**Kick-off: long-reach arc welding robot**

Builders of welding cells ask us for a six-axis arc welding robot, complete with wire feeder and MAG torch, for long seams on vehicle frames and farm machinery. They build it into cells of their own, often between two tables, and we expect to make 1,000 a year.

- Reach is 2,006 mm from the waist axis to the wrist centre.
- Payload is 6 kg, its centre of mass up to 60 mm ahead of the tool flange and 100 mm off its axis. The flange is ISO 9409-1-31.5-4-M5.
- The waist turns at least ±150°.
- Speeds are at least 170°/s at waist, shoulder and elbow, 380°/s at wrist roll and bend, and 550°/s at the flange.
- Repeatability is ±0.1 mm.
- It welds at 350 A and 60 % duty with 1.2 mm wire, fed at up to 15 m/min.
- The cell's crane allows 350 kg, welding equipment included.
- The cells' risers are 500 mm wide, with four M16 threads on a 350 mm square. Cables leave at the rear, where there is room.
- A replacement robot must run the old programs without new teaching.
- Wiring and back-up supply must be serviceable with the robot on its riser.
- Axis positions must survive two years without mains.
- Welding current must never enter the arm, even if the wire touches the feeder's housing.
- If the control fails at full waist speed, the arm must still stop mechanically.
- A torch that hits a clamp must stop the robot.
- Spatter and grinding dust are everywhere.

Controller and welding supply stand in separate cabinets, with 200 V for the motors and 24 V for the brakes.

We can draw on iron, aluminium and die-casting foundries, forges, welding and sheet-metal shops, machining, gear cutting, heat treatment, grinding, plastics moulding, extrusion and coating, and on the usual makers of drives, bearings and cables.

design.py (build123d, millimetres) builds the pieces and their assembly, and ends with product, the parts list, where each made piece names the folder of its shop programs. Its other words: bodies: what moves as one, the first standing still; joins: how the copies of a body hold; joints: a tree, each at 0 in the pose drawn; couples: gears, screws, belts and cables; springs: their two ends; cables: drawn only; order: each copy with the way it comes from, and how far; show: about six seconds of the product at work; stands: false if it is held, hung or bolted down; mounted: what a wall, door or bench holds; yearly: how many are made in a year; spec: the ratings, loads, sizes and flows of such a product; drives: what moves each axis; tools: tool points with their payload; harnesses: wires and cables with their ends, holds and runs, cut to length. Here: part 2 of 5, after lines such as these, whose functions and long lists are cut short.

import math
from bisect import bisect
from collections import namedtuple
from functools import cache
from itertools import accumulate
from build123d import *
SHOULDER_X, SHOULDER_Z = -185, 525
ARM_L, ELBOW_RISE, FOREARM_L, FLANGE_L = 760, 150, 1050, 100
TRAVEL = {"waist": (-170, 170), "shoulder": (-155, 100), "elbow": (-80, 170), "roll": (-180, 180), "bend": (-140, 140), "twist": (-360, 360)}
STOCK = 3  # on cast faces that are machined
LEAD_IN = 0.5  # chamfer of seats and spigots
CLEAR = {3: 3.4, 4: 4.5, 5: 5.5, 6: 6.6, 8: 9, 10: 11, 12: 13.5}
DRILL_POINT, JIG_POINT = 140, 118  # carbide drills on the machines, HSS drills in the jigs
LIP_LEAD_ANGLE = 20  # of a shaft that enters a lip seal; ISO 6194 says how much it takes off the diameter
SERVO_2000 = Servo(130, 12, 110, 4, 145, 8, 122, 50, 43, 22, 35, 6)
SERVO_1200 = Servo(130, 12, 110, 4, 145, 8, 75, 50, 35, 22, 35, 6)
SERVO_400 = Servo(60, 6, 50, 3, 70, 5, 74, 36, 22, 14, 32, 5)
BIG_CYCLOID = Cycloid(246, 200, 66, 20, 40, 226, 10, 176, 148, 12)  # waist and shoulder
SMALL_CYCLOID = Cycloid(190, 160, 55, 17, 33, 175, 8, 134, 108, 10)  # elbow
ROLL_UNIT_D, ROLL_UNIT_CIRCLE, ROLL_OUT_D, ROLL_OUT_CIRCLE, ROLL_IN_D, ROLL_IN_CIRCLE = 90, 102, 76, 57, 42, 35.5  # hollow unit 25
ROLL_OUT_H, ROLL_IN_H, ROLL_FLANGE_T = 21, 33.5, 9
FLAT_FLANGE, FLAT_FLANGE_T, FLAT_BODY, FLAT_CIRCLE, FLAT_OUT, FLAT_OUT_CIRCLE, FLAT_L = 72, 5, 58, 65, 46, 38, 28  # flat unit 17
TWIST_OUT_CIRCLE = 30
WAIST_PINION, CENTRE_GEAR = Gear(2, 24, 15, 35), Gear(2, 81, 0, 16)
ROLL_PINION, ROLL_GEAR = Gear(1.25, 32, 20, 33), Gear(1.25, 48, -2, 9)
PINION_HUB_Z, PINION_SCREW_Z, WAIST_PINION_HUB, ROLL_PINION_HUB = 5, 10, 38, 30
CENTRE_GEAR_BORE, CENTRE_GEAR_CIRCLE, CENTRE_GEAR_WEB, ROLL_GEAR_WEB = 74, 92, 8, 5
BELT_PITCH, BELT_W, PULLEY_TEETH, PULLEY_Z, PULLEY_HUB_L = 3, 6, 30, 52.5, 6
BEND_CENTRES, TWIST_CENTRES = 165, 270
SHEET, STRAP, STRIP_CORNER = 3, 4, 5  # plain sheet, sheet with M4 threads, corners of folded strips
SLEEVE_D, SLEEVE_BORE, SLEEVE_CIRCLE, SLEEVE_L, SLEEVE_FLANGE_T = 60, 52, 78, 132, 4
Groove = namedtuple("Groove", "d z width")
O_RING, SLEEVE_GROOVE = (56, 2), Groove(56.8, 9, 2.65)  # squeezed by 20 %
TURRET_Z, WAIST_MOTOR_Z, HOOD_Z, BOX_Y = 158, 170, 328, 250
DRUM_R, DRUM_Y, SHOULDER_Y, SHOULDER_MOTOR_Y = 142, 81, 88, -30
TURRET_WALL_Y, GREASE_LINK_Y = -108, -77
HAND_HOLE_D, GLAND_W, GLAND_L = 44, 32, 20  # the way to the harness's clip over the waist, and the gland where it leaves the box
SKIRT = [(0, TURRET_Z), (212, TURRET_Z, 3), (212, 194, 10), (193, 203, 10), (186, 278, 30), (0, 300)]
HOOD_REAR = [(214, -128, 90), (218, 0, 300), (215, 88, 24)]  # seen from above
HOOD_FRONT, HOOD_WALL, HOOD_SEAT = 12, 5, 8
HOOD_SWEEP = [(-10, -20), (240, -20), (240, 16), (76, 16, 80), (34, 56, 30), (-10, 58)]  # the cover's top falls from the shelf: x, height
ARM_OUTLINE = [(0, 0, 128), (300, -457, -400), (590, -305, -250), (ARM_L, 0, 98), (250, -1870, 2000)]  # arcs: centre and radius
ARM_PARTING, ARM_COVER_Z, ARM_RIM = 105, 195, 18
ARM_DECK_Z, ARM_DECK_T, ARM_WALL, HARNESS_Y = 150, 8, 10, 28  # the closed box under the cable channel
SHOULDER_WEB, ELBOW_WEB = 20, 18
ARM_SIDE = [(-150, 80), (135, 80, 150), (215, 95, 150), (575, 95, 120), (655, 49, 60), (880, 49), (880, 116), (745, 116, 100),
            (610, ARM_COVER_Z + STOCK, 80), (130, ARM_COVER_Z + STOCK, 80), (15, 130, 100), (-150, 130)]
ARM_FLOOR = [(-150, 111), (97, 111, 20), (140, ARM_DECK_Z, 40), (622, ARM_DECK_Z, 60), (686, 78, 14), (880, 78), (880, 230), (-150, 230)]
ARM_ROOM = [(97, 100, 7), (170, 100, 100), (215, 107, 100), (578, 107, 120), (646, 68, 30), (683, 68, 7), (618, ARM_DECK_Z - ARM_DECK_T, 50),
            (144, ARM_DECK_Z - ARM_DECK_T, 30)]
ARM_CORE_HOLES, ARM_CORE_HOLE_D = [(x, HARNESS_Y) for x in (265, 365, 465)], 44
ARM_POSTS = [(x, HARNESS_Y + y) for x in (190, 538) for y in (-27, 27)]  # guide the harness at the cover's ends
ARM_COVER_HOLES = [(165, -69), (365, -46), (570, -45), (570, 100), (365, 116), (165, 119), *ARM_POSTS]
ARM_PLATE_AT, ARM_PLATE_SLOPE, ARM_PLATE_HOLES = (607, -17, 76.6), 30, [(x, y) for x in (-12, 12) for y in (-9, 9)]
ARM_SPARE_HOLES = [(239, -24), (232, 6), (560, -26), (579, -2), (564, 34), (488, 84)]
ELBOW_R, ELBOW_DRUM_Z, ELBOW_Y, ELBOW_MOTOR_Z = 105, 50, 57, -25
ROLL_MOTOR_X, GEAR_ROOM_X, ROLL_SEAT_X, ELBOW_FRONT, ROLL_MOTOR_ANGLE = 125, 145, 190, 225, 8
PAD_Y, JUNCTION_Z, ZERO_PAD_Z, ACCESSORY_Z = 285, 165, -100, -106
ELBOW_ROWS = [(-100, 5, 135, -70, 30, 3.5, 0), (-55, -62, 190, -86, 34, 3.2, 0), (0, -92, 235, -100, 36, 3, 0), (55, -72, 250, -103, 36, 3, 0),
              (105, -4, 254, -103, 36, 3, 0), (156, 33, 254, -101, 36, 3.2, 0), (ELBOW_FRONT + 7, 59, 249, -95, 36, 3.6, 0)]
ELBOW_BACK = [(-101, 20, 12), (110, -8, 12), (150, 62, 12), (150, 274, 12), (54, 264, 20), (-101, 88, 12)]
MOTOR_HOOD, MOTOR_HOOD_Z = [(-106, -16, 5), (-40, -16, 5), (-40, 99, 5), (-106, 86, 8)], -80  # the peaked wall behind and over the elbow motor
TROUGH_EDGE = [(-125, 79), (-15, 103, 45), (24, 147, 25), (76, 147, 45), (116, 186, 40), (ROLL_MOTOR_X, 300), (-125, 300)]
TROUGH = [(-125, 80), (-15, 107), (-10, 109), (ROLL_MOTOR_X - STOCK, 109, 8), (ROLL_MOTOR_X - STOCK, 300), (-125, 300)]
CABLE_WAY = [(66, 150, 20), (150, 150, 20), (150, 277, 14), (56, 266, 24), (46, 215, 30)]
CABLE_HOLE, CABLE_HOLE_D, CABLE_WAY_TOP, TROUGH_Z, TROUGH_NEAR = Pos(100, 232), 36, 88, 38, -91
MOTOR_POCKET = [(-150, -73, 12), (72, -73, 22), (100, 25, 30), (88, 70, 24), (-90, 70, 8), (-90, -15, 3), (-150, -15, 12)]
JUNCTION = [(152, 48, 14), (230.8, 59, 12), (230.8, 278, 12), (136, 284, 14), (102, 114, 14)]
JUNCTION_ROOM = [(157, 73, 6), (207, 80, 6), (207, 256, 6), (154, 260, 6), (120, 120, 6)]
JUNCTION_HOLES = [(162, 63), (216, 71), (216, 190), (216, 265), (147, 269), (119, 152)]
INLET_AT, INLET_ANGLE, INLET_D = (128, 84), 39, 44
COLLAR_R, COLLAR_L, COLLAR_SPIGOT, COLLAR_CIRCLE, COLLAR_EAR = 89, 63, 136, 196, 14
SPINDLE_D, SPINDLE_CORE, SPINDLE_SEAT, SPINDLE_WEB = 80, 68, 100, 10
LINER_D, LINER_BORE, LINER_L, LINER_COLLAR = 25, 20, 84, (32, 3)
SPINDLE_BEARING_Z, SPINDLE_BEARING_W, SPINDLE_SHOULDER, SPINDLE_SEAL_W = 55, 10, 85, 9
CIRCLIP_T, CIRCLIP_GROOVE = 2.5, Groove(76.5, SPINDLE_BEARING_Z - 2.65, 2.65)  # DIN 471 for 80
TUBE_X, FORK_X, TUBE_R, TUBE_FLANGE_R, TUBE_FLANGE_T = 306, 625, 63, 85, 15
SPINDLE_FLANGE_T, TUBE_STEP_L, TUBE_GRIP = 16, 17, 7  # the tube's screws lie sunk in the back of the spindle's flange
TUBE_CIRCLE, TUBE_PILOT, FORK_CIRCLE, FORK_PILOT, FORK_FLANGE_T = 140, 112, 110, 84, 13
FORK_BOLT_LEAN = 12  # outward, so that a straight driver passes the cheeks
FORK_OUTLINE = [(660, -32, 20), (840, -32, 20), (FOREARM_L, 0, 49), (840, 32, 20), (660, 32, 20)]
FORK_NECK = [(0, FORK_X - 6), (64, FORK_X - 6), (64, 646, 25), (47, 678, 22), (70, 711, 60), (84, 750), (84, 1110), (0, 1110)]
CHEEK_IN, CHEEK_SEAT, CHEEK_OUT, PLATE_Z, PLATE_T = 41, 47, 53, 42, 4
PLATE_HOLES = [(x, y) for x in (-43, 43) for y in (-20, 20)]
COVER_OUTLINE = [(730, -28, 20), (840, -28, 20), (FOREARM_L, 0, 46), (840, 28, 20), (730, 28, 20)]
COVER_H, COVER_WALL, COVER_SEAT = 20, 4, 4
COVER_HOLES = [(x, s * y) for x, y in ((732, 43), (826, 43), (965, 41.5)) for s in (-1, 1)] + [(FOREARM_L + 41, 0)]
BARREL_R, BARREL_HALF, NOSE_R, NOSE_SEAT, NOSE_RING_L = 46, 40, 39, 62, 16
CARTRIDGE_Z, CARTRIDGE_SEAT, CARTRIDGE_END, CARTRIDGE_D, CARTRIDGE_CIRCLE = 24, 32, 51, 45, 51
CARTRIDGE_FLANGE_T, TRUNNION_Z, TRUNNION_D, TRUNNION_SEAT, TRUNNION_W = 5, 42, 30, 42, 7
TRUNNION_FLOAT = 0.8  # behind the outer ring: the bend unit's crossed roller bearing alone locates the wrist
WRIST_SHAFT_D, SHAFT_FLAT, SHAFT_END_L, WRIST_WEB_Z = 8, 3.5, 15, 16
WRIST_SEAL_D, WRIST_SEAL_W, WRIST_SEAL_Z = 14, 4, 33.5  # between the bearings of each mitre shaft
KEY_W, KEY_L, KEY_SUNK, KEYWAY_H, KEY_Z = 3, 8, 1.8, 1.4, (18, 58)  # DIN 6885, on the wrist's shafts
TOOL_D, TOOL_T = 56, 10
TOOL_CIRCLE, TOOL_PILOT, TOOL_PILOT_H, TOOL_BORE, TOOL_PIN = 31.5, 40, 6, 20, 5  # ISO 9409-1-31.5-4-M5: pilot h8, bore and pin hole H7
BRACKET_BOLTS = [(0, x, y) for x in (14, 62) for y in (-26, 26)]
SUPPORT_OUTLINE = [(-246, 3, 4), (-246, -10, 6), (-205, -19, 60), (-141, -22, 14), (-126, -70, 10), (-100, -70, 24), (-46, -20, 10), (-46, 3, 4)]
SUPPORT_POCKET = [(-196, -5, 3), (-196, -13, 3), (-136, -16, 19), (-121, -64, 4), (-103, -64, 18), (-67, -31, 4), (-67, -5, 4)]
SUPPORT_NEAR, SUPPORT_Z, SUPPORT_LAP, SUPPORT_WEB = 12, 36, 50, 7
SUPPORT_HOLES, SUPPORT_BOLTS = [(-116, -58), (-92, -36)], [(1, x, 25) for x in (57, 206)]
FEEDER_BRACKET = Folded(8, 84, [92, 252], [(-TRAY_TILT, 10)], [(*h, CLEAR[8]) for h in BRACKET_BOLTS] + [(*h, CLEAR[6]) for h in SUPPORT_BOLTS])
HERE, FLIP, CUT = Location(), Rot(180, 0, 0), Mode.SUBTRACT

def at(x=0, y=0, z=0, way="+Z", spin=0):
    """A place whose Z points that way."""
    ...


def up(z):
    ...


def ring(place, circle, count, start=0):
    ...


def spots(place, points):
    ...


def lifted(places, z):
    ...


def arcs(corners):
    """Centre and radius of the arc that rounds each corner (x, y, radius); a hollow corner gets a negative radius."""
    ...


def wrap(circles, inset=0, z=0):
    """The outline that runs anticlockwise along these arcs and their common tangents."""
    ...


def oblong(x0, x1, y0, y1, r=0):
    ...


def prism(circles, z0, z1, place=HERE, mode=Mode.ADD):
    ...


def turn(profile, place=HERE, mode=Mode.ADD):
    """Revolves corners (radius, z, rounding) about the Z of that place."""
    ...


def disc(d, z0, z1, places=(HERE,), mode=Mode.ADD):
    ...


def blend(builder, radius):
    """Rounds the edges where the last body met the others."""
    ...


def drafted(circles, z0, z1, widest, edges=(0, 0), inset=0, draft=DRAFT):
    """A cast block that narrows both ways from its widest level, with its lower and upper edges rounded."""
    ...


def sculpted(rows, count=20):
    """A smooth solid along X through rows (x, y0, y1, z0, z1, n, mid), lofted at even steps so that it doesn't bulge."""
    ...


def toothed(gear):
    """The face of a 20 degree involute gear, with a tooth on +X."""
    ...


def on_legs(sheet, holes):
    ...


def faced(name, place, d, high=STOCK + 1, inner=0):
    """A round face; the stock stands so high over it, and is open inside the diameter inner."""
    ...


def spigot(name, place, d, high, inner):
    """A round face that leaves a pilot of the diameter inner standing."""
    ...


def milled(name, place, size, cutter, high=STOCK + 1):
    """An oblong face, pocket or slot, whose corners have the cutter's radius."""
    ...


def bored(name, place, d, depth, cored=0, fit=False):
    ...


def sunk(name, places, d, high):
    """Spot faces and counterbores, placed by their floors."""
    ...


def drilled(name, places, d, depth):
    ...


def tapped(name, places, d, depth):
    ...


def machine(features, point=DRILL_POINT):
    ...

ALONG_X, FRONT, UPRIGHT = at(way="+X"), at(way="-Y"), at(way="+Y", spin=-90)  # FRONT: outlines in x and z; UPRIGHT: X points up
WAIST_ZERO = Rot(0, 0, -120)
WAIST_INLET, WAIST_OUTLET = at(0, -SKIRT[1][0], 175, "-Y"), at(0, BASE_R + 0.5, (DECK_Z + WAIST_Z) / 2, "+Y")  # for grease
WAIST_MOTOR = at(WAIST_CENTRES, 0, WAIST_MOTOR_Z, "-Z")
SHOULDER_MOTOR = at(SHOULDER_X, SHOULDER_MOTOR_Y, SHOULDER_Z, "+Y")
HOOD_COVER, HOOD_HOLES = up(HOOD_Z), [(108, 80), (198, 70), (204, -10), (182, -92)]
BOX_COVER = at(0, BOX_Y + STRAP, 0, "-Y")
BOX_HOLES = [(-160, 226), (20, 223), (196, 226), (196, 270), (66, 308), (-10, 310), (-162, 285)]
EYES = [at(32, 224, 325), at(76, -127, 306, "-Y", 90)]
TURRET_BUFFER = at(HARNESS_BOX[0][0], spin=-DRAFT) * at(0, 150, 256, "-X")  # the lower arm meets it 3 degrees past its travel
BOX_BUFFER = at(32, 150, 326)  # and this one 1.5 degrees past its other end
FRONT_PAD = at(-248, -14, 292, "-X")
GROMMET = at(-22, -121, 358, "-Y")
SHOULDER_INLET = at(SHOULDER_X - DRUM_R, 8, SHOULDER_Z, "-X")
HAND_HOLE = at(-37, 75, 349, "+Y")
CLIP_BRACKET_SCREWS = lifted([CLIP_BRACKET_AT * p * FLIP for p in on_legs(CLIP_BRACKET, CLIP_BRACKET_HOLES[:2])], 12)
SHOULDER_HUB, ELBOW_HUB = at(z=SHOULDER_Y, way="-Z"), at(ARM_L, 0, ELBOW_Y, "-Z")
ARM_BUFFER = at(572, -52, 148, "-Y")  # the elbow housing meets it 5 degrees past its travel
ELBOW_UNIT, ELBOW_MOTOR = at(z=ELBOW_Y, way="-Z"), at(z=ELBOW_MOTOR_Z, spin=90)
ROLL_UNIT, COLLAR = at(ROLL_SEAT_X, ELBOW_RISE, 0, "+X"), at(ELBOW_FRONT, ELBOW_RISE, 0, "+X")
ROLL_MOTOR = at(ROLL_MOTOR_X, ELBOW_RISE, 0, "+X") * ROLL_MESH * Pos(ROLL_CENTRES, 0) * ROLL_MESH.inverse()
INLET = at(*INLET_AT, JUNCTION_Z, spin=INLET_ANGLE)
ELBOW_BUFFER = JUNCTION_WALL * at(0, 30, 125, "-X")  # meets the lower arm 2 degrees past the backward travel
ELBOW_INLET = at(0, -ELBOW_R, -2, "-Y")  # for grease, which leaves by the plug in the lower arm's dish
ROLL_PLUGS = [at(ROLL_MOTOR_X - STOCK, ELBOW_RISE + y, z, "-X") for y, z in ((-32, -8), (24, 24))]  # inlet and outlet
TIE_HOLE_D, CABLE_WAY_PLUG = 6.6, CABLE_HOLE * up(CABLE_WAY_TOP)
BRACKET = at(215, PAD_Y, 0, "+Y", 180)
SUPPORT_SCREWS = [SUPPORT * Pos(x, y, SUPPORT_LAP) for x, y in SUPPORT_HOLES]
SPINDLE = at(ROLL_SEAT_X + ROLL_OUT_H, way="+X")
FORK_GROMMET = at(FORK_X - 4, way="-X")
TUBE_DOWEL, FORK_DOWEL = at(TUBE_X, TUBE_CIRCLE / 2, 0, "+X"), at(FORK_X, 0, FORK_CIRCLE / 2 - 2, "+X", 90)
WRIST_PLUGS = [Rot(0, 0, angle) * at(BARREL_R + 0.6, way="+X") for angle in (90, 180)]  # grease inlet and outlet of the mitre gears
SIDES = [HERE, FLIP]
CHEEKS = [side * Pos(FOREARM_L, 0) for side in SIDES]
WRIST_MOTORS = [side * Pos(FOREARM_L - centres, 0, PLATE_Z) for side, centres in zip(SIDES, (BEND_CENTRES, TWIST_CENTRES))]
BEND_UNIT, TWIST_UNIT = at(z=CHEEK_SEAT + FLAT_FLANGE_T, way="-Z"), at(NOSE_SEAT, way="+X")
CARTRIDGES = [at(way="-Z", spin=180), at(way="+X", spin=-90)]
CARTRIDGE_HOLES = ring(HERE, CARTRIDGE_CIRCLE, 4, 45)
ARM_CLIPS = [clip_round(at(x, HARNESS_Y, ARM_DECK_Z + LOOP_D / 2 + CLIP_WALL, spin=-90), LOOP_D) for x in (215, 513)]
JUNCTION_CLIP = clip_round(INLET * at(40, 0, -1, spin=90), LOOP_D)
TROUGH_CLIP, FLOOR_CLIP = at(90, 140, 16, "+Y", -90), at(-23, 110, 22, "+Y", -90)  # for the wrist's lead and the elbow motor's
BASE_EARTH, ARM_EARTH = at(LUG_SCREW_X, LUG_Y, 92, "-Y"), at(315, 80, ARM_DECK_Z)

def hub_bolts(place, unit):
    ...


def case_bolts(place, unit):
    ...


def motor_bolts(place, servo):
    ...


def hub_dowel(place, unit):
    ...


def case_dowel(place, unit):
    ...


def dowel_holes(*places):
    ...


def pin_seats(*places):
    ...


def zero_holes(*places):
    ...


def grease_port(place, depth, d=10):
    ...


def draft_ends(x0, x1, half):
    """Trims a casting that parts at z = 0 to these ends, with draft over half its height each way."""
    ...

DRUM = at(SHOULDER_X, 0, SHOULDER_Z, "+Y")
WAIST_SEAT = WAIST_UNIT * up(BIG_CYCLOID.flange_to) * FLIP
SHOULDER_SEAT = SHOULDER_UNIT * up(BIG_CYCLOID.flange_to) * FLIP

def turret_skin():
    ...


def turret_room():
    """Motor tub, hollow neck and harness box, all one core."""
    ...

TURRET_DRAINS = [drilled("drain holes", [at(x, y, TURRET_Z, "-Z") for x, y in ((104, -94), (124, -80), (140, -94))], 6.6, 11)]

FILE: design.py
TURRET_FEATURES = [
    faced("waist reducer face", WAIST_SEAT, 270, inner=190),
    bored("waist reducer pilot", WAIST_SEAT, BIG_CYCLOID.body, 28, 174, fit=True),
    bored("sleeve seal seat", at(z=TURRET_Z - 1, way="-Z"), 80, 8, fit=True),
    *TURRET_DRAINS,
    bored("sleeve passage", at(z=TURRET_Z + 7, way="-Z"), 66, 10),
    tapped("waist case bolts", case_bolts(WAIST_SEAT, BIG_CYCLOID), 10, 18),
    *pin_seats(case_dowel(WAIST_SEAT, BIG_CYCLOID)),
    drilled("grease way", [at(0, GREASE_LINK_Y, TURRET_Z - 1, "-Z")], 10, 18),
    milled("hood face", HOOD_COVER * Pos(120, -20), (216, 236), 20, 7),
    milled("waist motor face", WAIST_MOTOR * FLIP, (142, 142), 80),
    bored("waist motor pilot", WAIST_MOTOR * FLIP, SERVO_1200.pilot, 6, fit=True),
    bored("pinion room", WAIST_MOTOR * FLIP * up(-6), 58, 31),
    tapped("waist motor screws", motor_bolts(WAIST_MOTOR * FLIP, SERVO_1200), 8, 16),
    tapped("hood cover screws", spots(HOOD_COVER, HOOD_HOLES), 5, 11),
    sunk("eye seats", EYES, 32, 5),
    sunk("buffer seat", [BOX_BUFFER], 32, 5),
    tapped("buffer stud", [BOX_BUFFER], 8, 13),
    faced("drum face", DRUM * up(DRUM_Y), 2 * DRUM_R + 4, inner=240),
    bored("reducer flange room", DRUM * up(DRUM_Y), 250, DRUM_Y - SHOULDER_Y + BIG_CYCLOID.flange_to, 190),
    bored("shoulder reducer pilot", SHOULDER_SEAT, BIG_CYCLOID.body, 28, 186, fit=True),
    tapped("shoulder case bolts", case_bolts(SHOULDER_SEAT, BIG_CYCLOID), 10, 18),
    *pin_seats(case_dowel(SHOULDER_SEAT, BIG_CYCLOID)),
    milled("harness box face", at(14, BOX_Y, 267, "+Y"), (450, 150), 80),
    sunk("plug seat", [HAND_HOLE], 50, 15),
    sunk("hand hole", [HAND_HOLE * up(-15)], HAND_HOLE_D, 30),
    tapped("box cover screws", [p * FLIP for p in spots(BOX_COVER * up(STRAP), BOX_HOLES)], 5, 11),
    milled("shoulder motor face", SHOULDER_MOTOR * FLIP, (140, 140), 20, 11),
    bored("shoulder motor pilot", SHOULDER_MOTOR * FLIP, SERVO_2000.pilot, 6, fit=True),
    bored("input seal seat", SHOULDER_MOTOR * FLIP * up(-6), 52, 8, fit=True),
    bored("input passage", SHOULDER_MOTOR * FLIP * up(-14), 42, 9),
    tapped("shoulder motor screws", motor_bolts(SHOULDER_MOTOR * FLIP, SERVO_2000), 8, 15),
    tapped("accessory holes in the drum", [at(SHOULDER_X, -40, SHOULDER_Z, "-Y", a) * Pos(108, 0) for a in (0, 90, 180)], 8, 12),
    tapped("accessory holes in the neck", [at(-192, -127, 368, "-Y"), at(-46, -123, 372, "-Y")], 6, 9),
    tapped("accessory holes in the hood", [at(24, -128, z, "-Y") for z in (296, 318)], 6, 9),
    sunk("grommet seat", [GROMMET], 34, 4),
    drilled("motor lead hole", [GROMMET], 25, 16),
    sunk("bracket screw seats", CLIP_BRACKET_SCREWS, 8, 14),
    drilled("bracket screws", CLIP_BRACKET_SCREWS, CLEAR[4], 13),
]
TURRET_JIG_HOLES = [
    tapped("lifting eyes", EYES, 12, 24),
    tapped("accessory holes in the pad", spots(FRONT_PAD, [(-20, 0), (20, 0)]), 8, 12),
    tapped("accessory holes in the shelf", [at(-30, y, 389) for y in (-95, 45)], 6, 8),
    tapped("buffer stud", [TURRET_BUFFER], 8, 13),
    *grease_port(SHOULDER_INLET, 50),
    *grease_port(WAIST_INLET, SKIRT[1][0] + GREASE_LINK_Y, 16),
    zero_holes(WAIST_ZERO * at(SKIRT[1][0], 0, 174, "+X"), at(SHOULDER_X - DRUM_R + 2, 70, SHOULDER_Z, "-X")),
]


def make_turret():
    with BuildPart() as turret:
        add(turret_skin())
        add(turret_room(), mode=CUT)
        machine(TURRET_FEATURES)
        machine(TURRET_JIG_HOLES, JIG_POINT)
    return turret.part


HOOD_OUTLINE = arcs([(HOOD_FRONT, -128, 14), *HOOD_REAR, (HOOD_FRONT, 88, 14)])


@cache
def hood_cover_skin():
    """The turret's deck: a shell over the waist motor that carries the shelf's top on down to the rear."""
    with BuildPart() as skin:
        add(drafted(HOOD_OUTLINE, -2, 70, -2))
        prism(arcs(HOOD_SWEEP), -200, 200, FRONT, Mode.INTERSECT)
        blend(skin, 9)
    return skin.part


@cache
def hood_cover_room():
    """Leaves a boss round each screw."""
    with BuildPart() as room:
        add(drafted(HOOD_OUTLINE, -10, 70, -2, inset=HOOD_WALL + 2, draft=2))
        extrude(FRONT * Face(wrap(arcs(HOOD_SWEEP), HOOD_WALL)), 200, both=True, mode=Mode.INTERSECT)
        blend(room, 4)
        for screw in spots(HERE, HOOD_HOLES):
            turn([(0, -12), (12, -12), (13, 30), (0, 30)], screw, CUT)
    return room.part


HOOD_COVER_FEATURES = [
    milled("joint face", at(115, -20, 0, "-Z"), (260, 270), 80, 3),
    drilled("screw holes", [hole * FLIP for hole in spots(HERE, HOOD_HOLES)], CLEAR[5], HOOD_SEAT + 1),
    sunk("screw seats", spots(up(HOOD_SEAT), HOOD_HOLES), 10, 9),
]


def make_hood_cover():
    with BuildPart() as cover:
        add(hood_cover_skin())
        add(hood_cover_room(), mode=CUT)
        machine(HOOD_COVER_FEATURES)
    return cover.part


@cache
def lower_arm_skin():
    """A beam with a dish at each end and a cable channel along its back."""
    with BuildPart() as channel:
        add(drafted(ARM_OUTLINE, 60, 210, 210, inset=ARM_RIM - 1))
        prism(arcs(ARM_FLOOR), -200, 200, FRONT, Mode.INTERSECT)
        blend(channel, 6)
    with BuildPart() as skin:
        add(drafted(ARM_OUTLINE, 40, 210, ARM_PARTING))
        prism(arcs(ARM_SIDE), -200, 200, FRONT, Mode.INTERSECT)
        blend(skin, 8)
        add(drafted(oblong(549, 595, -59, -45, 4), 100, 172, ARM_PARTING, (2, 2)))  # pad of the buffer
        add(channel.part, mode=CUT)
        for seat in (*ARM_CLIPS, ARM_EARTH):
            turn([(0, -2), (11, -2), (10, 2), (0, 2)], seat)
        for post in spots(up(ARM_COVER_Z), ARM_POSTS):
            turn([(0, ARM_DECK_Z - ARM_COVER_Z - 2), (8.5, ARM_DECK_Z - ARM_COVER_Z - 2), (7, STOCK), (0, STOCK)], post)
    return skin.part


@cache
def lower_arm_room():
    """The beam is a closed box from dish to dish, as the forearm twists it at every move of the waist."""
    with BuildPart() as room:
        add(drafted(ARM_OUTLINE, 40, 210, 210, inset=ARM_WALL - 1))
        prism(arcs(ARM_ROOM), -200, 200, FRONT, Mode.INTERSECT)
        blend(room, 5)
        disc(18, -17, 0, [*ARM_CLIPS, ARM_EARTH], CUT)
        disc(ARM_CORE_HOLE_D, -ARM_DECK_T - 1, 1, spots(up(ARM_DECK_Z), ARM_CORE_HOLES))
    return room.part


SHOULDER_DISH, ELBOW_DISH = up(SHOULDER_Y + SHOULDER_WEB), at(ARM_L, 0, ELBOW_Y + ELBOW_WEB)
LOWER_ARM_FEATURES = [
    milled("cover face", at(370, 25, ARM_COVER_Z), (560, 270), 80),
    faced("shoulder bolt face", SHOULDER_DISH, 176),
    faced("elbow bolt face", ELBOW_DISH, 132),
    drilled("shoulder hub bolts", hub_bolts(SHOULDER_DISH, BIG_CYCLOID), CLEAR[12], SHOULDER_WEB + 1),
    drilled("elbow hub bolts", hub_bolts(ELBOW_DISH, SMALL_CYCLOID), CLEAR[10], ELBOW_WEB + 1),
    sunk("clip and earth seats", [*ARM_CLIPS, ARM_EARTH], 24, 3),
    tapped("earth screw", [ARM_EARTH], 5, 11),
    tapped("cover and clip screws", spots(up(ARM_COVER_Z), ARM_COVER_HOLES) + ARM_CLIPS, 5, 12),
    faced("shoulder rim", SHOULDER_HUB * up(5), 340),
    bored("shoulder hub pilot", SHOULDER_HUB * up(5), BIG_CYCLOID.hub, 5, fit=True),
    faced("elbow rim", ELBOW_HUB * up(5), 310),
    bored("elbow hub pilot", ELBOW_HUB * up(5), SMALL_CYCLOID.hub, 5, fit=True),
    tapped("grease plugs", [SHOULDER_HUB, ELBOW_HUB], 10, SHOULDER_WEB),
    *pin_seats(hub_dowel(SHOULDER_HUB, BIG_CYCLOID), hub_dowel(ELBOW_HUB, SMALL_CYCLOID)),
    sunk("buffer seat", [ARM_BUFFER], 34, 8),
    tapped("buffer stud", [ARM_BUFFER], 8, 13),
    sunk("accessory seats", [at(x, y, 96, "-Z") for x, y in ARM_SPARE_HOLES], 12, 12),
    tapped("accessory holes", [at(x, y, 96, "-Z") for x, y in ARM_SPARE_HOLES], 8, 18),
]
ARM_JIG_HOLES = [zero_holes(at(0, -ARM_OUTLINE[0][2], 100, "-Y"), at(ARM_L, ARM_OUTLINE[3][2] - 0.5, 70, "+Y")),
                 drilled("rivet holes for a data plate", spots(at(*ARM_PLATE_AT) * Rot(0, ARM_PLATE_SLOPE, 0) * FLIP, ARM_PLATE_HOLES), 2.5, 5)]


def make_lower_arm():
    with BuildPart() as arm:
        add(lower_arm_skin())
        add(lower_arm_room(), mode=CUT)
        machine(LOWER_ARM_FEATURES)
        machine(ARM_JIG_HOLES, JIG_POINT)
    return arm.part


ELBOW_SEAT = ELBOW_UNIT * up(SMALL_CYCLOID.flange_to) * FLIP


@cache
def elbow_housing_skin():
    with BuildPart() as skin:
        add(sculpted(ELBOW_ROWS))
        prism(arcs(TROUGH_EDGE), -120, 60, mode=CUT)
        blend(skin, 4)
        draft_ends(-120, ELBOW_FRONT + 2, 110)
        add(drafted(arcs(ELBOW_BACK), 0, 48, 0, (0, 4)))
        add(drafted(arcs(CABLE_WAY), 0, 60, 0, (0, 8)))  # cable way behind the junction box
        add(drafted(arcs([(85, 180, 14), (148, 180, 14), (148, 275, 14), (66, 265, 20)]), 40, CABLE_WAY_TOP, 40, (0, 8)))
        prism(arcs(TROUGH), TROUGH_NEAR, TROUGH_Z, mode=CUT)
        add(drafted(arcs(MOTOR_HOOD), MOTOR_HOOD_Z, 0, 0, (4, 0)))
        for screw in SUPPORT_SCREWS:  # bosses for the feeder's support
            turn([(0, SUPPORT_Z - 2 - SUPPORT_LAP), (10, SUPPORT_Z - 2 - SUPPORT_LAP), (11, -6), (10.5, 2), (0, 2)], screw)
        turn([(0, -54), (ELBOW_R - 1.5, -54, 6), (ELBOW_R, 0), (ELBOW_R - 1.5, ELBOW_DRUM_Z + STOCK), (0, ELBOW_DRUM_Z + STOCK)], Rot(0, 0, 45))
        add(drafted(arcs(JUNCTION), 0, JUNCTION_Z + STOCK, 0) - Solid.make_box(60, 200, 60, Plane((ROLL_MOTOR_X - STOCK - 60, 100, -22))))
        add(drafted(oblong(130, 217, 215, PAD_Y + STOCK + 1, 8), -46, 46, 0, (5, 5)))  # feeder pad
        turn([(0, -36), (11, -36), (9, 2), (0, 2)], TROUGH_CLIP)
        turn([(0, -10), (10, -10), (9, 2), (0, 2)], FLOOR_CLIP)
        add(drafted(oblong(150, 192, 117, 137, 4), ACCESSORY_Z, -80, -80, (2, 0), draft=5))  # accessory pad
        add(drafted(oblong(ELBOW_FRONT - 18, ELBOW_FRONT + 2, ELBOW_RISE - 14, ELBOW_RISE + 14, 3), ZERO_PAD_Z, -80, -80, (1, 0)))
        add(drafted(arcs(MOTOR_POCKET), -110, ELBOW_MOTOR_Z - STOCK, -110, (0, 2), inset=-2), mode=CUT)
        add(drafted(oblong(60, 135, -90, 14, 6), -110, -50, -110, (0, 2)), mode=CUT)
        turn([(0, -3), (75, -3, 4), (77, 27), (92, 27), (93, 60), (0, 60)], mode=CUT)  # reducer pocket
    return skin.part


@cache
def elbow_housing_room():
    """Roll gear case, junction box and cable ways."""
    with BuildPart() as room:
        turn([(57, -85, 6), (85, -85, 6), (85, -28, 4), (77, -28, 3), (77, -46, 4), (57, -46, 6)], COLLAR)  # gallery round the gear case
        prism(oblong(100, 230, 40, 260), 64, 100, mode=CUT)
        disc(80, 0, 44, [ROLL_MOTOR], CUT)
        disc(42, -6, 30, [ROLL_MOTOR])
        prism(arcs([(92, 52, 8), (124, 48, 8), (142, 76, 8), (170, 76, 4), (170, 91, 4), (57, 91, 5)]), -16, 34)
        prism(oblong(156, 177, 80, 104, 6), 30, 90)
        prism(oblong(144, 177, 209, 232, 6), 20, 60)
        prism(arcs(JUNCTION_ROOM), 84, JUNCTION_Z + 20)
        disc(INLET_D, -12, 70, [INLET * ALONG_X])
        turn([(0, -72), (13, -72), (9, 2), (0, 2)], JUNCTION_CLIP, CUT)
        prism(oblong(80, 185, 209, 255, 12), 48, CABLE_WAY_TOP - 8)
        prism(oblong(144, 185, 209, 255, 12), 70, 120)
        disc(CABLE_HOLE_D, 20, 70, [CABLE_HOLE])
        prism(oblong(-90, -58, 55, 115), -62, -31)  # way for the elbow motor's leads
        turn([(0, -77), (41, -77, 5), (41, -32), (64, -32), (64, 25), (0, 25)], COLLAR)
    return room.part


ELBOW_TIE_HOLES = [drilled("cable tie holes", [*spots(up(48), [(-58, 118), (-16, 164), (28, 176)]), CABLE_WAY_PLUG],
                           TIE_HOLE_D, 11)]
ELBOW_HOUSING_FEATURES = [
    milled("junction box face", at(168, 168, JUNCTION_Z), (180, 280), 80, 6),
    faced("drum face", up(ELBOW_DRUM_Z), 2 * ELBOW_R + 2, inner=184),
    bored("reducer flange room", up(ELBOW_DRUM_Z), 193, ELBOW_DRUM_Z - ELBOW_Y + SMALL_CYCLOID.flange_to, 152),
    bored("elbow reducer pilot", ELBOW_SEAT, SMALL_CYCLOID.body, 24, 148, fit=True),
    tapped("elbow case bolts", case_bolts(ELBOW_SEAT, SMALL_CYCLOID), 8, 22),
    *pin_seats(case_dowel(ELBOW_SEAT, SMALL_CYCLOID)),
    sunk("clip seat", [JUNCTION_CLIP], 24, 3),
    tapped("cover and clip screws", spots(up(JUNCTION_Z), JUNCTION_HOLES) + [JUNCTION_CLIP], 5, 12),
    milled("elbow motor face", ELBOW_MOTOR * FLIP, (136, 136), 20),
    bored("elbow motor pilot", ELBOW_MOTOR * FLIP, SERVO_1200.pilot, 6, fit=True),
    bored("input seal seat", ELBOW_MOTOR * FLIP * up(-6), 52, 8, fit=True),
    bored("input passage", ELBOW_MOTOR * FLIP * up(-14), 42, 9),
    tapped("elbow motor screws", motor_bolts(ELBOW_MOTOR * FLIP, SERVO_1200), 8, 16),
    sunk("support seats", [p * up(SUPPORT_Z - SUPPORT_LAP) * FLIP for p in SUPPORT_SCREWS], 24, 3),
    sunk("support screw seats", SUPPORT_SCREWS, 18, 3),
    drilled("support screws", SUPPORT_SCREWS, CLEAR[8], SUPPORT_LAP - SUPPORT_Z + 3),
    tapped("accessory hole", [at(161, 127, ACCESSORY_Z, "-Z")], 6, 10),
    milled("collar face", COLLAR * Pos(14, 36), (290, 320), 80, 7),
    bored("collar pilot", COLLAR, COLLAR_SPIGOT, ELBOW_FRONT - ROLL_SEAT_X, 80, fit=True),
    bored("roll unit pilot", ROLL_UNIT, ROLL_UNIT_D, ROLL_SEAT_X - GEAR_ROOM_X, fit=True),
    bored("liner seal seat", at(GEAR_ROOM_X, ELBOW_RISE, 0, "+X"), 35, 7, fit=True),
    bored("liner passage", at(GEAR_ROOM_X - 7, ELBOW_RISE, 0, "+X"), 28, 18),
    tapped("roll unit screws", ring(ROLL_UNIT, ROLL_UNIT_CIRCLE, 12), 4, 10),
    tapped("collar screws", ring(COLLAR, COLLAR_CIRCLE, 4, 45), 8, 22),
    tapped("accessory hole in the front", [at(ELBOW_FRONT, 240, 48, "+X")], 8, 12),
    milled("roll motor face", ROLL_MOTOR * FLIP, (62, 62), 12),
    bored("roll motor pilot", ROLL_MOTOR * FLIP, SERVO_400.pilot, 36, fit=True),
    tapped("roll motor screws", motor_bolts(ROLL_MOTOR * FLIP, SERVO_400), 5, 12),
    milled("feeder pad", BRACKET * Pos(42, 0), (110, 112), 20, 5),
    tapped("feeder bracket screws", [BRACKET * p for p in on_legs(FEEDER_BRACKET, BRACKET_BOLTS)], 8, 19),
    sunk("trough clip seats", [TROUGH_CLIP, FLOOR_CLIP], 22, 3),
    tapped("trough clip screws", [TROUGH_CLIP, FLOOR_CLIP], 5, 12),
]
ELBOW_SIDE_HOLES = [*grease_port(ELBOW_INLET, 36), *(feature for plug in ROLL_PLUGS for feature in grease_port(plug, 25)),
                    tapped("buffer stud", [ELBOW_BUFFER], 8, 12),
                    zero_holes(at(0.3 - ELBOW_R, 0, 12, "-X"), at(ELBOW_FRONT - 9, ELBOW_RISE, ZERO_PAD_Z, "-Z"))]


def make_elbow_housing():
    with BuildPart() as housing:
        add(elbow_housing_skin())
        add(elbow_housing_room(), mode=CUT)
        machine(ELBOW_TIE_HOLES + ELBOW_HOUSING_FEATURES)
        machine(ELBOW_SIDE_HOLES, JIG_POINT)
    return housing.part


JUNCTION_COVER_T = 6


@cache
def junction_cover_skin():
    hood = up(-JUNCTION_Z) * INLET * at(way="+X", spin=-90)
    with BuildPart() as skin:
        add(drafted(arcs([(154, 53.5, 9), (ELBOW_FRONT, 63.5, 9), (ELBOW_FRONT, 273, 9), (139, 279, 9), (106, 115, 9)]), -2,
                    JUNCTION_COVER_T + 1, -2, (0, 2)))
        turn([(0, 4), (28, 6), (27, 98, 26), (0, 99)], hood)  # hood over the harness
        turn([(0, -10), (INLET_D / 2, -10), (INLET_D / 2, 92, INLET_D / 2 - 1), (0, 93)], hood, CUT)
        prism(oblong(50, 300, 0, 300), -40, -2, mode=CUT)
    return skin.part


JUNCTION_COVER_FEATURES = [
    milled("joint face", at(165, 168, 0, "-Z"), (170, 270), 80, 3),
    sunk("screw seats", spots(up(JUNCTION_COVER_T), JUNCTION_HOLES), 10, 6),
    drilled("screw holes", spots(up(JUNCTION_COVER_T), JUNCTION_HOLES), CLEAR[5], JUNCTION_COVER_T + 0.5),
]

def make_junction_cover():
    with BuildPart() as cover:
        add(junction_cover_skin())
        machine(JUNCTION_COVER_FEATURES)
    return cover.part


SUPPORT_THREADS = [at(-x, 0, z, "+Y") for _, x, z in SUPPORT_BOLTS]


@cache
def feeder_support_skin():
    back, floor = SUPPORT_Z + 2, SUPPORT_Z - SUPPORT_WEB
    with BuildPart() as pocket:
        add(drafted(arcs(SUPPORT_POCKET), 0, floor, floor, (0, 2), draft=-2))
        for hole in spots(HERE, SUPPORT_HOLES):
            turn([(0, SUPPORT_NEAR + 3), (9, SUPPORT_NEAR + 3, 3), (10, back), (0, back)], hole, CUT)
    with BuildPart() as skin:
        add(drafted(arcs(SUPPORT_OUTLINE), SUPPORT_NEAR, back, back, (2, 0)))
        add(pocket.part, mode=CUT)
    return skin.part


FEEDER_SUPPORT_FEATURES = [
    milled("lap face", at(-150, -34, SUPPORT_Z), (260, 130), 80, 3),
    tapped("housing screws", spots(up(SUPPORT_Z), SUPPORT_HOLES), 8, 16),
    milled("top face", at(-150, 0, 25, "+Y"), (260, 52), 50, 4),
    tapped("bracket screws", SUPPORT_THREADS, 6, 12),
]


def make_feeder_support():
    with BuildPart() as support:
        add(feeder_support_skin())
        machine(FEEDER_SUPPORT_FEATURES)
    return support.part


COLLAR_PLUG = Rot(0, 0, -112) * at(COLLAR_R - 2, 0, 28, "+X")


@cache
def collar_skin():
    with BuildPart() as skin:
        turn([(0, -6), (COLLAR_R + 1, -6), (COLLAR_R - 1, COLLAR_L + 2, 5), (0, COLLAR_L + 2)])
        ear = drafted([(COLLAR_CIRCLE / 2, 0, 11), (70, 0, 19)], -6, COLLAR_EAR + 2, -6, (0, 2))
        add([Rot(0, 0, a) * ear for a in range(45, 360, 90)])
    return skin.part


@cache
def collar_room():
    with BuildPart() as room:
        turn([(0, -20), (60, -20), (60, 8), (75, 14, 4), (75, 34, 4), (44, 34), (44, COLLAR_L + 20), (0, COLLAR_L + 20)])
    return room.part


COLLAR_FEATURES = [
    faced("front face", up(COLLAR_L), 184, 3, 86),
    bored("bearing and seal seat", up(COLLAR_L), SPINDLE_SEAT, 30, 88, fit=True),  # H7, right through: the outer ring floats
    sunk("screw seats", ring(up(COLLAR_EAR), COLLAR_CIRCLE, 4, 45), 17, 4),
    faced("spigot end", FLIP * up(4), 224, 3, 116),
    spigot("spigot", FLIP, 224, 4, COLLAR_SPIGOT - 0.1),
    drilled("screw holes", ring(FLIP, COLLAR_CIRCLE, 4, 45), CLEAR[8], COLLAR_EAR + 0.5),
    sunk("grease plug seat", [COLLAR_PLUG], 14, 4),
    tapped("grease plug", [COLLAR_PLUG], 10, 16),
]


def make_collar():
    with BuildPart() as collar:
        add(collar_skin())
        add(collar_room(), mode=CUT)
        machine(COLLAR_FEATURES)
    return collar.part


@cache
def forearm_tube_skin():
    with BuildPart() as skin:
        turn([(0, TUBE_X - 6), (TUBE_FLANGE_R, TUBE_X - 6), (TUBE_FLANGE_R, TUBE_X + TUBE_FLANGE_T, 8),
              (TUBE_R, TUBE_X + TUBE_FLANGE_T + TUBE_STEP_L, 20), (TUBE_R, FORK_X + 6), (0, FORK_X + 6)], ALONG_X)
        draft_ends(TUBE_X - 1.5, FORK_X + 1.5, 90)
    return skin.part


@cache
def forearm_tube_room():
    with BuildPart() as room:
        turn([(0, TUBE_X - 30), (52, TUBE_X - 30), (52, TUBE_X + 10), (TUBE_R - 7, TUBE_X + 25), (TUBE_R - 7, FORK_X - 34, 6),
              (38, FORK_X - 16), (38, FORK_X + 30), (0, FORK_X + 30)], ALONG_X)
    return room.part


TUBE_BOLTS = ring(at(TUBE_X - TUBE_GRIP, way="-X"), TUBE_CIRCLE, 8, 22.5)
FORK_BOLTS = [p * Rot(0, FORK_BOLT_LEAN, 0) for p in ring(at(FORK_X + FORK_FLANGE_T, way="+X"), FORK_CIRCLE, 6)]
FORK_GRIP = FORK_FLANGE_T / math.cos(math.radians(FORK_BOLT_LEAN))
FOREARM_TUBE_FEATURES = [
    faced("spindle face", at(TUBE_X, way="-X"), 176, 5, 100),
    bored("spindle pilot", at(TUBE_X, way="-X"), TUBE_PILOT, 5, 104, fit=True),
    tapped("spindle screws", lifted(TUBE_BOLTS, -TUBE_GRIP), 8, 15),
    dowel_holes(TUBE_DOWEL * FLIP),
    faced("fork face", at(FORK_X, way="+X"), 132, 5, 72),
    bored("fork pilot", at(FORK_X, way="+X"), FORK_PILOT, 5, 76, fit=True),
    *pin_seats(FORK_DOWEL),
]
TUBE_JIG_HOLES = [tapped("fork screws", lifted(FORK_BOLTS, -FORK_GRIP), 6, 18), zero_holes(at(TUBE_X + TUBE_FLANGE_T / 2, 0, -TUBE_FLANGE_R, "-Z"))]


def make_forearm_tube():
    with BuildPart() as tube:
        add(forearm_tube_skin())
        add(forearm_tube_room(), mode=CUT)
        machine(FOREARM_TUBE_FEATURES)
        machine(TUBE_JIG_HOLES, JIG_POINT)
    return tube.part


@cache
def fork_skin():
    with BuildPart() as skin:
        add(drafted(FORK_OUTLINE, -CHEEK_OUT - STOCK, CHEEK_OUT + STOCK, 0, (6, 6)))
        prism(oblong(600, 678, -80, 80), -80, 80)
        turn(FORK_NECK, ALONG_X, Mode.INTERSECT)
    return skin.part


@cache
def fork_room():
    with BuildPart() as room:
        disc(70, FORK_X + 8, 730, [ALONG_X])  # cable way and motor room
        prism(oblong(712, 922, -43, 43, 8), -34, 34)
        for centres in (BEND_CENTRES, TWIST_CENTRES):
            prism(oblong(-35, 35, -37.5, 37.5, 4), -70, 70, Pos(FOREARM_L - centres, 0))
        for side in SIDES:
            prism(oblong(728, 938, -36, 36, 6), PLATE_Z + 2, 70, side)
        prism(oblong(FOREARM_L - 52, 1120, -70, 70), -CHEEK_IN - 0.5, CHEEK_IN + 0.5)  # gap between the cheeks
        for angle in TRAVEL["bend"]:  # scoops that let the wrist fold back
            disc(2 * CHEEK_IN, 20, 170, [at(FOREARM_L, spin=angle) * ALONG_X])
        for bolt in FORK_BOLTS:  # flutes for the flange screws and their driver
            disc(13.6, 1.5, 100, [bolt])
            prism(oblong(0, 20, -6.7, 6.7), 1.5, 34, bolt)
    return room.part


FORK_FEATURES = [
    *(feature for side, cheek, motor in zip(SIDES, CHEEKS, WRIST_MOTORS) for feature in (
        milled("cover face", side * Pos(905, 0, CHEEK_OUT), (450, 150), 80),
        milled("motor plate pocket", side * Pos(833, 0, PLATE_Z), (216, 77), 12, 12),
        bored("flange room", cheek * up(CHEEK_OUT), FLAT_FLANGE + 1, CHEEK_OUT - CHEEK_SEAT),
        bored("cheek, rough", cheek * up(CHEEK_SEAT), FLAT_BODY - 0.6, CHEEK_SEAT - CHEEK_IN + 1),
        tapped("flange screws", ring(cheek * up(CHEEK_SEAT), FLAT_CIRCLE, 8, 22.5), 3, 7),
        tapped("cover screws", spots(side * up(CHEEK_OUT), COVER_HOLES), 4, 7.5),
        tapped("motor plate screws", spots(motor, PLATE_HOLES), 4, 10))),
    bored("both cheeks in line", CHEEKS[1] * up(CHEEK_SEAT), FLAT_BODY, 2 * CHEEK_SEAT + 1, FLAT_BODY - 0.6, fit=True),
    faced("spigot end", FORK_GROMMET, 134, 3),
    drilled("cable hole", [FORK_GROMMET], 25, 13),
    spigot("spigot", at(FORK_X, way="-X"), 134, 4, FORK_PILOT - 0.04),
    dowel_holes(FORK_DOWEL * FLIP),
    sunk("screw seat", FORK_BOLTS, 13, 1.5),
]
FORK_JIG_HOLES = [drilled("flange holes", FORK_BOLTS, CLEAR[6], FORK_GRIP + 1),
                  zero_holes(at(FOREARM_L, FORK_OUTLINE[2][2] - 1, CHEEK_SEAT - 1, "+Y"))]


def make_fork():
    with BuildPart() as fork:
        add(fork_skin())
        add(fork_room(), mode=CUT)
        machine(FORK_FEATURES)
        machine(FORK_JIG_HOLES, JIG_POINT)
    return fork.part


@cache
def side_cover_skin():
    with BuildPart() as skin:
        loft([Face(wrap(COVER_OUTLINE, inset, z)) for inset, z in ((-0.2, -2), (0, 7), (14, COVER_H))], ruled=True)
        fillet(skin.edges().group_by(Axis.Z)[-1], 6)
        loft([Face(wrap(COVER_OUTLINE, inset, z)) for inset, z in ((9.2, -3), (9.5, 8), (17, COVER_H - COVER_WALL))], ruled=True, mode=CUT)
    return skin.part


SIDE_COVER_FEATURES = [
    milled("joint face", at(903, 0, 0, "-Z"), (440, 140), 80, 3),
    sunk("screw seats", spots(up(COVER_SEAT), COVER_HOLES), 7.6, 12),
    drilled("screw holes", spots(up(COVER_SEAT), COVER_HOLES), CLEAR[4], COVER_SEAT + 0.1),
]


@cache
def make_side_cover():
    with BuildPart() as cover:
        add(side_cover_skin())
        machine(SIDE_COVER_FEATURES)
    return cover.part


@cache
def wrist_body_skin():
    with BuildPart() as skin:
        half = BARREL_HALF + 2
        turn([(0, -half), (BARREL_R - 0.5, -half), (BARREL_R + 0.6, 0), (BARREL_R - 0.5, half), (0, half)], Rot(0, 0, 180))
        disc(2 * NOSE_R, 0, NOSE_SEAT + 6, [ALONG_X])
        draft_ends(-60, NOSE_SEAT + 3.5, 50)
    return skin.part


@cache
def wrist_body_room():
    with BuildPart() as room:
        turn([(0, -70), (19, -70), (19, WRIST_WEB_Z - 3, 5), (0, WRIST_WEB_Z - 3)])
        turn([(0, 0), (11, 0), (11, 27, 3), (19, 27, 3), (19, 35, 2), (25, 35, 3), (25, 95), (0, 95)], ALONG_X)
    return room.part


BEND_FACE = BEND_UNIT * up(FLAT_L) * FLIP
WRIST_BODY_FEATURES = [
    *(faced("barrel end", side * up(BARREL_HALF), 100, 3) for side in SIDES),
    bored("bend unit room", up(BARREL_HALF), FLAT_BODY + 1.5, 14.5),
    bored("bend output pilot", BEND_FACE * up(1.5), FLAT_OUT, 1.5, fit=True),
    drilled("bend output screws", ring(BEND_FACE, FLAT_OUT_CIRCLE, 8, 22.5), CLEAR[3], 9),
    faced("nose end", TWIST_UNIT * up(2), 84),
    bored("twist unit pilot", TWIST_UNIT * up(2), FLAT_FLANGE, 2, fit=True),
    tapped("twist unit screws", ring(TWIST_UNIT, FLAT_CIRCLE, 8, 22.5), 3, 10),
    *(feature for place, mouth, depth in zip(CARTRIDGES, (BARREL_HALF, NOSE_SEAT), (CARTRIDGE_SEAT + WRIST_WEB_Z, 8.5)) for feature in (
        bored("cartridge flange room", place * up(mouth), 57.6, mouth - CARTRIDGE_SEAT),
        bored("cartridge seat", place * up(CARTRIDGE_SEAT), CARTRIDGE_D, depth, fit=True),
        tapped("cartridge screws", [place * up(CARTRIDGE_SEAT) * p for p in CARTRIDGE_HOLES], 3, 8))),
    sunk("room for the tap holder", [CARTRIDGES[1] * up(NOSE_SEAT - 15) * p for p in CARTRIDGE_HOLES], 16, 16),
    bored("mitre gear passage", CARTRIDGES[1] * up(CARTRIDGE_SEAT - 8.5), 29, 10),
]
WRIST_SIDE_HOLES = [*(feature for plug in WRIST_PLUGS for feature in grease_port(plug, 26, 6)),
                    zero_holes(at(0, BARREL_R - 0.2, 30, "+Y"), at(NOSE_SEAT - 8, NOSE_R, 0, "+Y"))]  # the twist's zero is the flange's pin hole


def make_wrist_body():
    with BuildPart() as wrist:
        add(wrist_body_skin())
        add(wrist_body_room(), mode=CUT)
        machine(WRIST_BODY_FEATURES)
        machine(WRIST_SIDE_HOLES, JIG_POINT)
    return wrist.part


# ================================================================ turned pieces: corners (diameter, z), anticlockwise
def broken(corners, edge=LEAD_IN):
    """The half section (radius, z), with a chamfer on each square outer corner."""
    points, out = [Vector(d / 2, z) for d, z in corners], []
    for k, p in enumerate(points):
        a, b = (points[k - 1] - p).normalized(), (points[(k + 1) % len(points)] - p).normalized()
        out += [p + a * edge, p + b * edge] if p.X and b.cross(a).Z > 0.99 else [p]
    return [(round(p.X, 3), round(p.Y, 3)) for p in out]


def cut_groove(groove, place=HERE):
    turn([(groove.d / 2, groove.z), (groove.d, groove.z), (groove.d, groove.z + groove.width), (groove.d / 2, groove.z + groove.width)], place, CUT)


def thread_relief(thread):
    """The groove in which an outside thread runs out."""
    return Groove(thread.d - 1.6 * thread.pitch, thread.z0 - 2, 2)


def lip_lead(off):
    """The length of a lead-in that takes so much off a shaft's diameter."""
    return off / 2 / math.tan(math.radians(LIP_LEAD_ANGLE))


def tip_d(gear):
    return gear.module * (gear.teeth + 2)


def cut_teeth(gear):
    gaps = Face(Wire.make_circle(tip_d(gear) / 2 + 2), [toothed(gear).outer_wire()])
    extrude(up(gear.z0) * gaps, gear.z1 - gear.z0, dir=(0, 0, 1), mode=CUT)


def keyway_to(servo):
    return servo.shaft / 2 + servo.key / 2 - 0.2  # DIN 6885


def pinion_blank(gear, hub, servo):
    return broken([(servo.shaft, PINION_HUB_Z), (hub, PINION_HUB_Z), (hub, gear.z0), (tip_d(gear), gear.z0), (tip_d(gear), gear.z1),
                   (servo.shaft, gear.z1)])


def pinion_screw(hub):
    return at(0, hub / 2, PINION_SCREW_Z, "+Y")


def pinion_thread(hub):
    return tapped("set screw", [pinion_screw(hub)], 5, 9)


def make_pinion(gear, hub, servo):
    with BuildPart() as pinion:
        turn(pinion_blank(gear, hub, servo))
        cut_teeth(gear)
        prism(oblong(0, keyway_to(servo), -servo.key / 2, servo.key / 2), 0, gear.z1, mode=CUT)
        machine([pinion_thread(hub)])
    return pinion.part


def make_waist_pinion():
    return make_pinion(WAIST_PINION, WAIST_PINION_HUB, SERVO_1200)


def make_roll_pinion():
    return make_pinion(ROLL_PINION, ROLL_PINION_HUB, SERVO_400)


CENTRE_GEAR_BLANK = broken([(CENTRE_GEAR_BORE, 0), (tip_d(CENTRE_GEAR), 0), (tip_d(CENTRE_GEAR), CENTRE_GEAR.z1), (110, CENTRE_GEAR.z1),
                            (110, CENTRE_GEAR_WEB), (CENTRE_GEAR_BORE, CENTRE_GEAR_WEB)])
CENTRE_GEAR_FEATURES = [drilled("screw holes", ring(up(CENTRE_GEAR_WEB), CENTRE_GEAR_CIRCLE, 6), CLEAR[6], CENTRE_GEAR_WEB + 1)]


def make_centre_gear():
    with BuildPart() as gear:
        turn(CENTRE_GEAR_BLANK)
        cut_teeth(CENTRE_GEAR)
        machine(CENTRE_GEAR_FEATURES)
    return gear.part


ROLL_GEAR_BLANK = broken([(28, 0), (ROLL_IN_D, 0), (ROLL_IN_D, ROLL_GEAR.z0), (tip_d(ROLL_GEAR), ROLL_GEAR.z0), (tip_d(ROLL_GEAR), ROLL_GEAR.z1),
                          (44, ROLL_GEAR.z1), (44, ROLL_GEAR_WEB), (28, ROLL_GEAR_WEB)])
ROLL_GEAR_FEATURES = [drilled("screw holes", ring(up(ROLL_GEAR_WEB), ROLL_IN_CIRCLE, 6), CLEAR[3], ROLL_GEAR_WEB + 1)]


def make_roll_gear():
    with BuildPart() as gear:
        turn(ROLL_GEAR_BLANK)
        cut_teeth(ROLL_GEAR)
        machine(ROLL_GEAR_FEATURES)
    return gear.part


SPINDLE_L, SPINDLE_JOURNAL, SPINDLE_RELIEF = TUBE_X - ROLL_SEAT_X - ROLL_OUT_H, SPINDLE_D + 0.01, SPINDLE_D - 0.4  # k5 under the bearing only
SPINDLE_SECTION = broken([(LINER_D, 0), (ROLL_OUT_D, 0), (ROLL_OUT_D, -2), (SPINDLE_RELIEF, -2), (SPINDLE_RELIEF, CIRCLIP_GROOVE.z + 0.5),
                          (SPINDLE_JOURNAL, CIRCLIP_GROOVE.z + 1.5), (SPINDLE_JOURNAL, SPINDLE_BEARING_Z + SPINDLE_BEARING_W),
                          (SPINDLE_SHOULDER, SPINDLE_BEARING_Z + SPINDLE_BEARING_W), (SPINDLE_SHOULDER, SPINDLE_L - SPINDLE_FLANGE_T),
                          (2 * TUBE_FLANGE_R, SPINDLE_L - SPINDLE_FLANGE_T), (2 * TUBE_FLANGE_R, SPINDLE_L), (TUBE_PILOT - 0.1, SPINDLE_L),
                          (TUBE_PILOT - 0.1, SPINDLE_L + 4), (SPINDLE_CORE, SPINDLE_L + 4), (SPINDLE_CORE, SPINDLE_WEB + 2),
                          (LINER_D, SPINDLE_WEB + 2)])
SPINDLE_FEATURES = [drilled("output screws", ring(FLIP, ROLL_OUT_CIRCLE, 12), CLEAR[4], SPINDLE_WEB + 1),
                    faced("screw face", up(SPINDLE_WEB), SPINDLE_CORE - 2, 3),
                    sunk("counterbores", [SPINDLE.inverse() * p for p in TUBE_BOLTS], 14, SPINDLE_FLANGE_T - TUBE_GRIP + 0.5),
                    drilled("tube screws", ring(up(SPINDLE_L), TUBE_CIRCLE, 8, 22.5), CLEAR[8], TUBE_GRIP + 1),
                    *pin_seats(SPINDLE.inverse() * TUBE_DOWEL)]


def make_roll_spindle():
    with BuildPart() as spindle:
        turn(SPINDLE_SECTION)
        cut_groove(CIRCLIP_GROOVE)
        machine(SPINDLE_FEATURES)
    return spindle.part


LINER_LAND, LINER_SEAT, LINER_TOP = LINER_D - 0.04, LINER_D + 0.035, SPINDLE_WEB + LINER_COLLAR[1]  # the land passes the spindle's bore; r6
LINER_SECTION = broken([(LINER_BORE, -LINER_L), (LINER_LAND - 2.5, -LINER_L), (LINER_LAND, lip_lead(2.5) - LINER_L), (LINER_LAND, -1),
                        (LINER_SEAT, 0), (LINER_SEAT, SPINDLE_WEB), (LINER_COLLAR[0], SPINDLE_WEB), (LINER_COLLAR[0], LINER_TOP),
                        (LINER_BORE, LINER_TOP)])


def make_roll_liner():  # keeps the wrist cables off the spinning input
    with BuildPart() as liner:
        turn(LINER_SECTION)
    return liner.part


SLEEVE_LAND = SLEEVE_D - 0.04
SLEEVE_SECTION = broken([(SLEEVE_BORE, -SLEEVE_FLANGE_T), (90, -SLEEVE_FLANGE_T), (90, 0), (SLEEVE_LAND, 0), (SLEEVE_LAND, SLEEVE_L - lip_lead(4)),
                         (SLEEVE_LAND - 4, SLEEVE_L), (SLEEVE_BORE, SLEEVE_L)])
SLEEVE_FEATURES = [drilled("screw holes", ring(FLIP * up(SLEEVE_FLANGE_T), SLEEVE_CIRCLE, 4, 45), CLEAR[5], SLEEVE_FLANGE_T + 1)]


def make_cable_sleeve():
    with BuildPart() as sleeve:
        turn(SLEEVE_SECTION)
        cut_groove(SLEEVE_GROOVE)
        machine(SLEEVE_FEATURES)
    return sleeve.part


CARTRIDGE_TOP, SEAT_688, SEAT_6806 = CARTRIDGE_SEAT + CARTRIDGE_FLANGE_T, 16, TRUNNION_D + 0.012  # JS6 and m5
CARTRIDGE_SECTION = broken([(12, WRIST_SEAL_Z), (WRIST_SEAL_D, WRIST_SEAL_Z), (WRIST_SEAL_D, CARTRIDGE_Z + 5), (SEAT_688, CARTRIDGE_Z + 5),
                            (SEAT_688, CARTRIDGE_Z), (CARTRIDGE_D - 0.04, CARTRIDGE_Z),
                            (CARTRIDGE_D - 0.04, CARTRIDGE_SEAT), (57, CARTRIDGE_SEAT), (57, CARTRIDGE_TOP), (33, CARTRIDGE_TOP), (33, TRUNNION_Z),
                            (SEAT_6806, TRUNNION_Z), (SEAT_6806, CARTRIDGE_END), (SEAT_688, CARTRIDGE_END), (SEAT_688, CARTRIDGE_END - 5),
                            (14, CARTRIDGE_END - 5), (14, CARTRIDGE_END - 7), (12, CARTRIDGE_END - 7)], 0.3)
CARTRIDGE_FEATURES = [drilled("screw holes", lifted(CARTRIDGE_HOLES, CARTRIDGE_TOP), CLEAR[3], CARTRIDGE_FLANGE_T + 1)]


@cache
def make_bearing_cartridge():
    with BuildPart() as cartridge:
        turn(CARTRIDGE_SECTION)
        machine(CARTRIDGE_FEATURES)
    return cartridge.part


MITRE_SEAT_D = WRIST_SHAFT_D + 0.006  # k5; the outer rings are not pressed, and the bearings have C3 clearance
MITRE_SHAFT_END, KEY_FLOOR = PULLEY_Z + SHAFT_END_L, WRIST_SHAFT_D / 2 - KEY_SUNK
MITRE_SHAFT_SECTION = broken([(0, 10), (MITRE_SEAT_D - 1.5, 10), (MITRE_SEAT_D, 10 + lip_lead(1.5)), (MITRE_SEAT_D, CARTRIDGE_END),
                              (10.5, CARTRIDGE_END), (10.5, PULLEY_Z), (WRIST_SHAFT_D, PULLEY_Z), (WRIST_SHAFT_D, MITRE_SHAFT_END),
                              (0, MITRE_SHAFT_END)], 0.3)
KEYSEATS = [at(0, KEY_FLOOR, z, "+Y") for z in KEY_Z]
MITRE_SHAFT_FEATURES = [*(milled("flat", at(SHAFT_FLAT, 0, z, "+X"), (18, 16), 6, 1) for z in (15, PULLEY_Z + 8.5)),
                        *(milled("keyseat", seat, (KEY_W, KEY_L), KEY_W, KEY_SUNK + 0.2) for seat in KEYSEATS)]
MITRE_SHAFT_HOLES = [tapped("wave generator's screw", [up(MITRE_SHAFT_END)], 3, 6)]


@cache
def make_mitre_shaft():
    with BuildPart() as shaft:
        turn(MITRE_SHAFT_SECTION)
        machine(MITRE_SHAFT_FEATURES)
        machine(MITRE_SHAFT_HOLES, JIG_POINT)
    return shaft.part


TRUNNION_TOP, TRUNNION_FLOOR = CHEEK_SEAT + FLAT_FLANGE_T, TRUNNION_Z + TRUNNION_W + TRUNNION_FLOAT
TRUNNION_CAP_SECTION = broken([(TRUNNION_SEAT, TRUNNION_Z), (FLAT_BODY - 0.04, TRUNNION_Z), (FLAT_BODY - 0.04, CHEEK_SEAT),
                               (FLAT_FLANGE, CHEEK_SEAT),
                               (FLAT_FLANGE, TRUNNION_TOP), (39, TRUNNION_TOP), (39, TRUNNION_FLOOR), (TRUNNION_SEAT, TRUNNION_FLOOR)], 0.3)
TRUNNION_CAP_FEATURES = [drilled("screw holes", ring(up(TRUNNION_TOP), FLAT_CIRCLE, 8, 22.5), CLEAR[3], FLAT_FLANGE_T + 1)]


def make_trunnion_cap():
    with BuildPart() as cap:
        turn(TRUNNION_CAP_SECTION)
        machine(TRUNNION_CAP_FEATURES)
    return cap.part


NOSE_RING_SECTION = broken([(FLAT_BODY + 0.2, 0), (2 * NOSE_R, 0), (2 * NOSE_R, NOSE_RING_L), (FLAT_BODY + 0.2, NOSE_RING_L)])
NOSE_RING_FEATURES = [drilled("screw holes", ring(up(NOSE_RING_L), FLAT_CIRCLE, 8, 22.5), CLEAR[3], NOSE_RING_L + 0.5)]


def make_nose_ring():
    with BuildPart() as nose:
        turn(NOSE_RING_SECTION)
        machine(NOSE_RING_FEATURES)
    return nose.part


TOOL_BOLTS, TOOL_DOWEL = ring(HERE, TOOL_CIRCLE, 4, 45), Pos(TOOL_CIRCLE / 2, 0)
TWIST_OUT_HOLES = ring(HERE, TWIST_OUT_CIRCLE, 12, 15)
FLANGE_SCREWS = [TWIST_OUT_HOLES[k] * up(-4) for k in (2, 3, 5, 6, 8, 9)]  # between the tool's screws and clear of its pin
TOOL_FLANGE_SECTION = broken([(TOOL_BORE, -TOOL_T), (FLAT_OUT, -TOOL_T), (FLAT_OUT, -TOOL_T - 1.5), (TOOL_D, -TOOL_T - 1.5), (TOOL_D, -TOOL_PILOT_H),
                              (TOOL_PILOT - 0.02, -TOOL_PILOT_H), (TOOL_PILOT - 0.02, 0), (TOOL_BORE, 0)], 0.3)
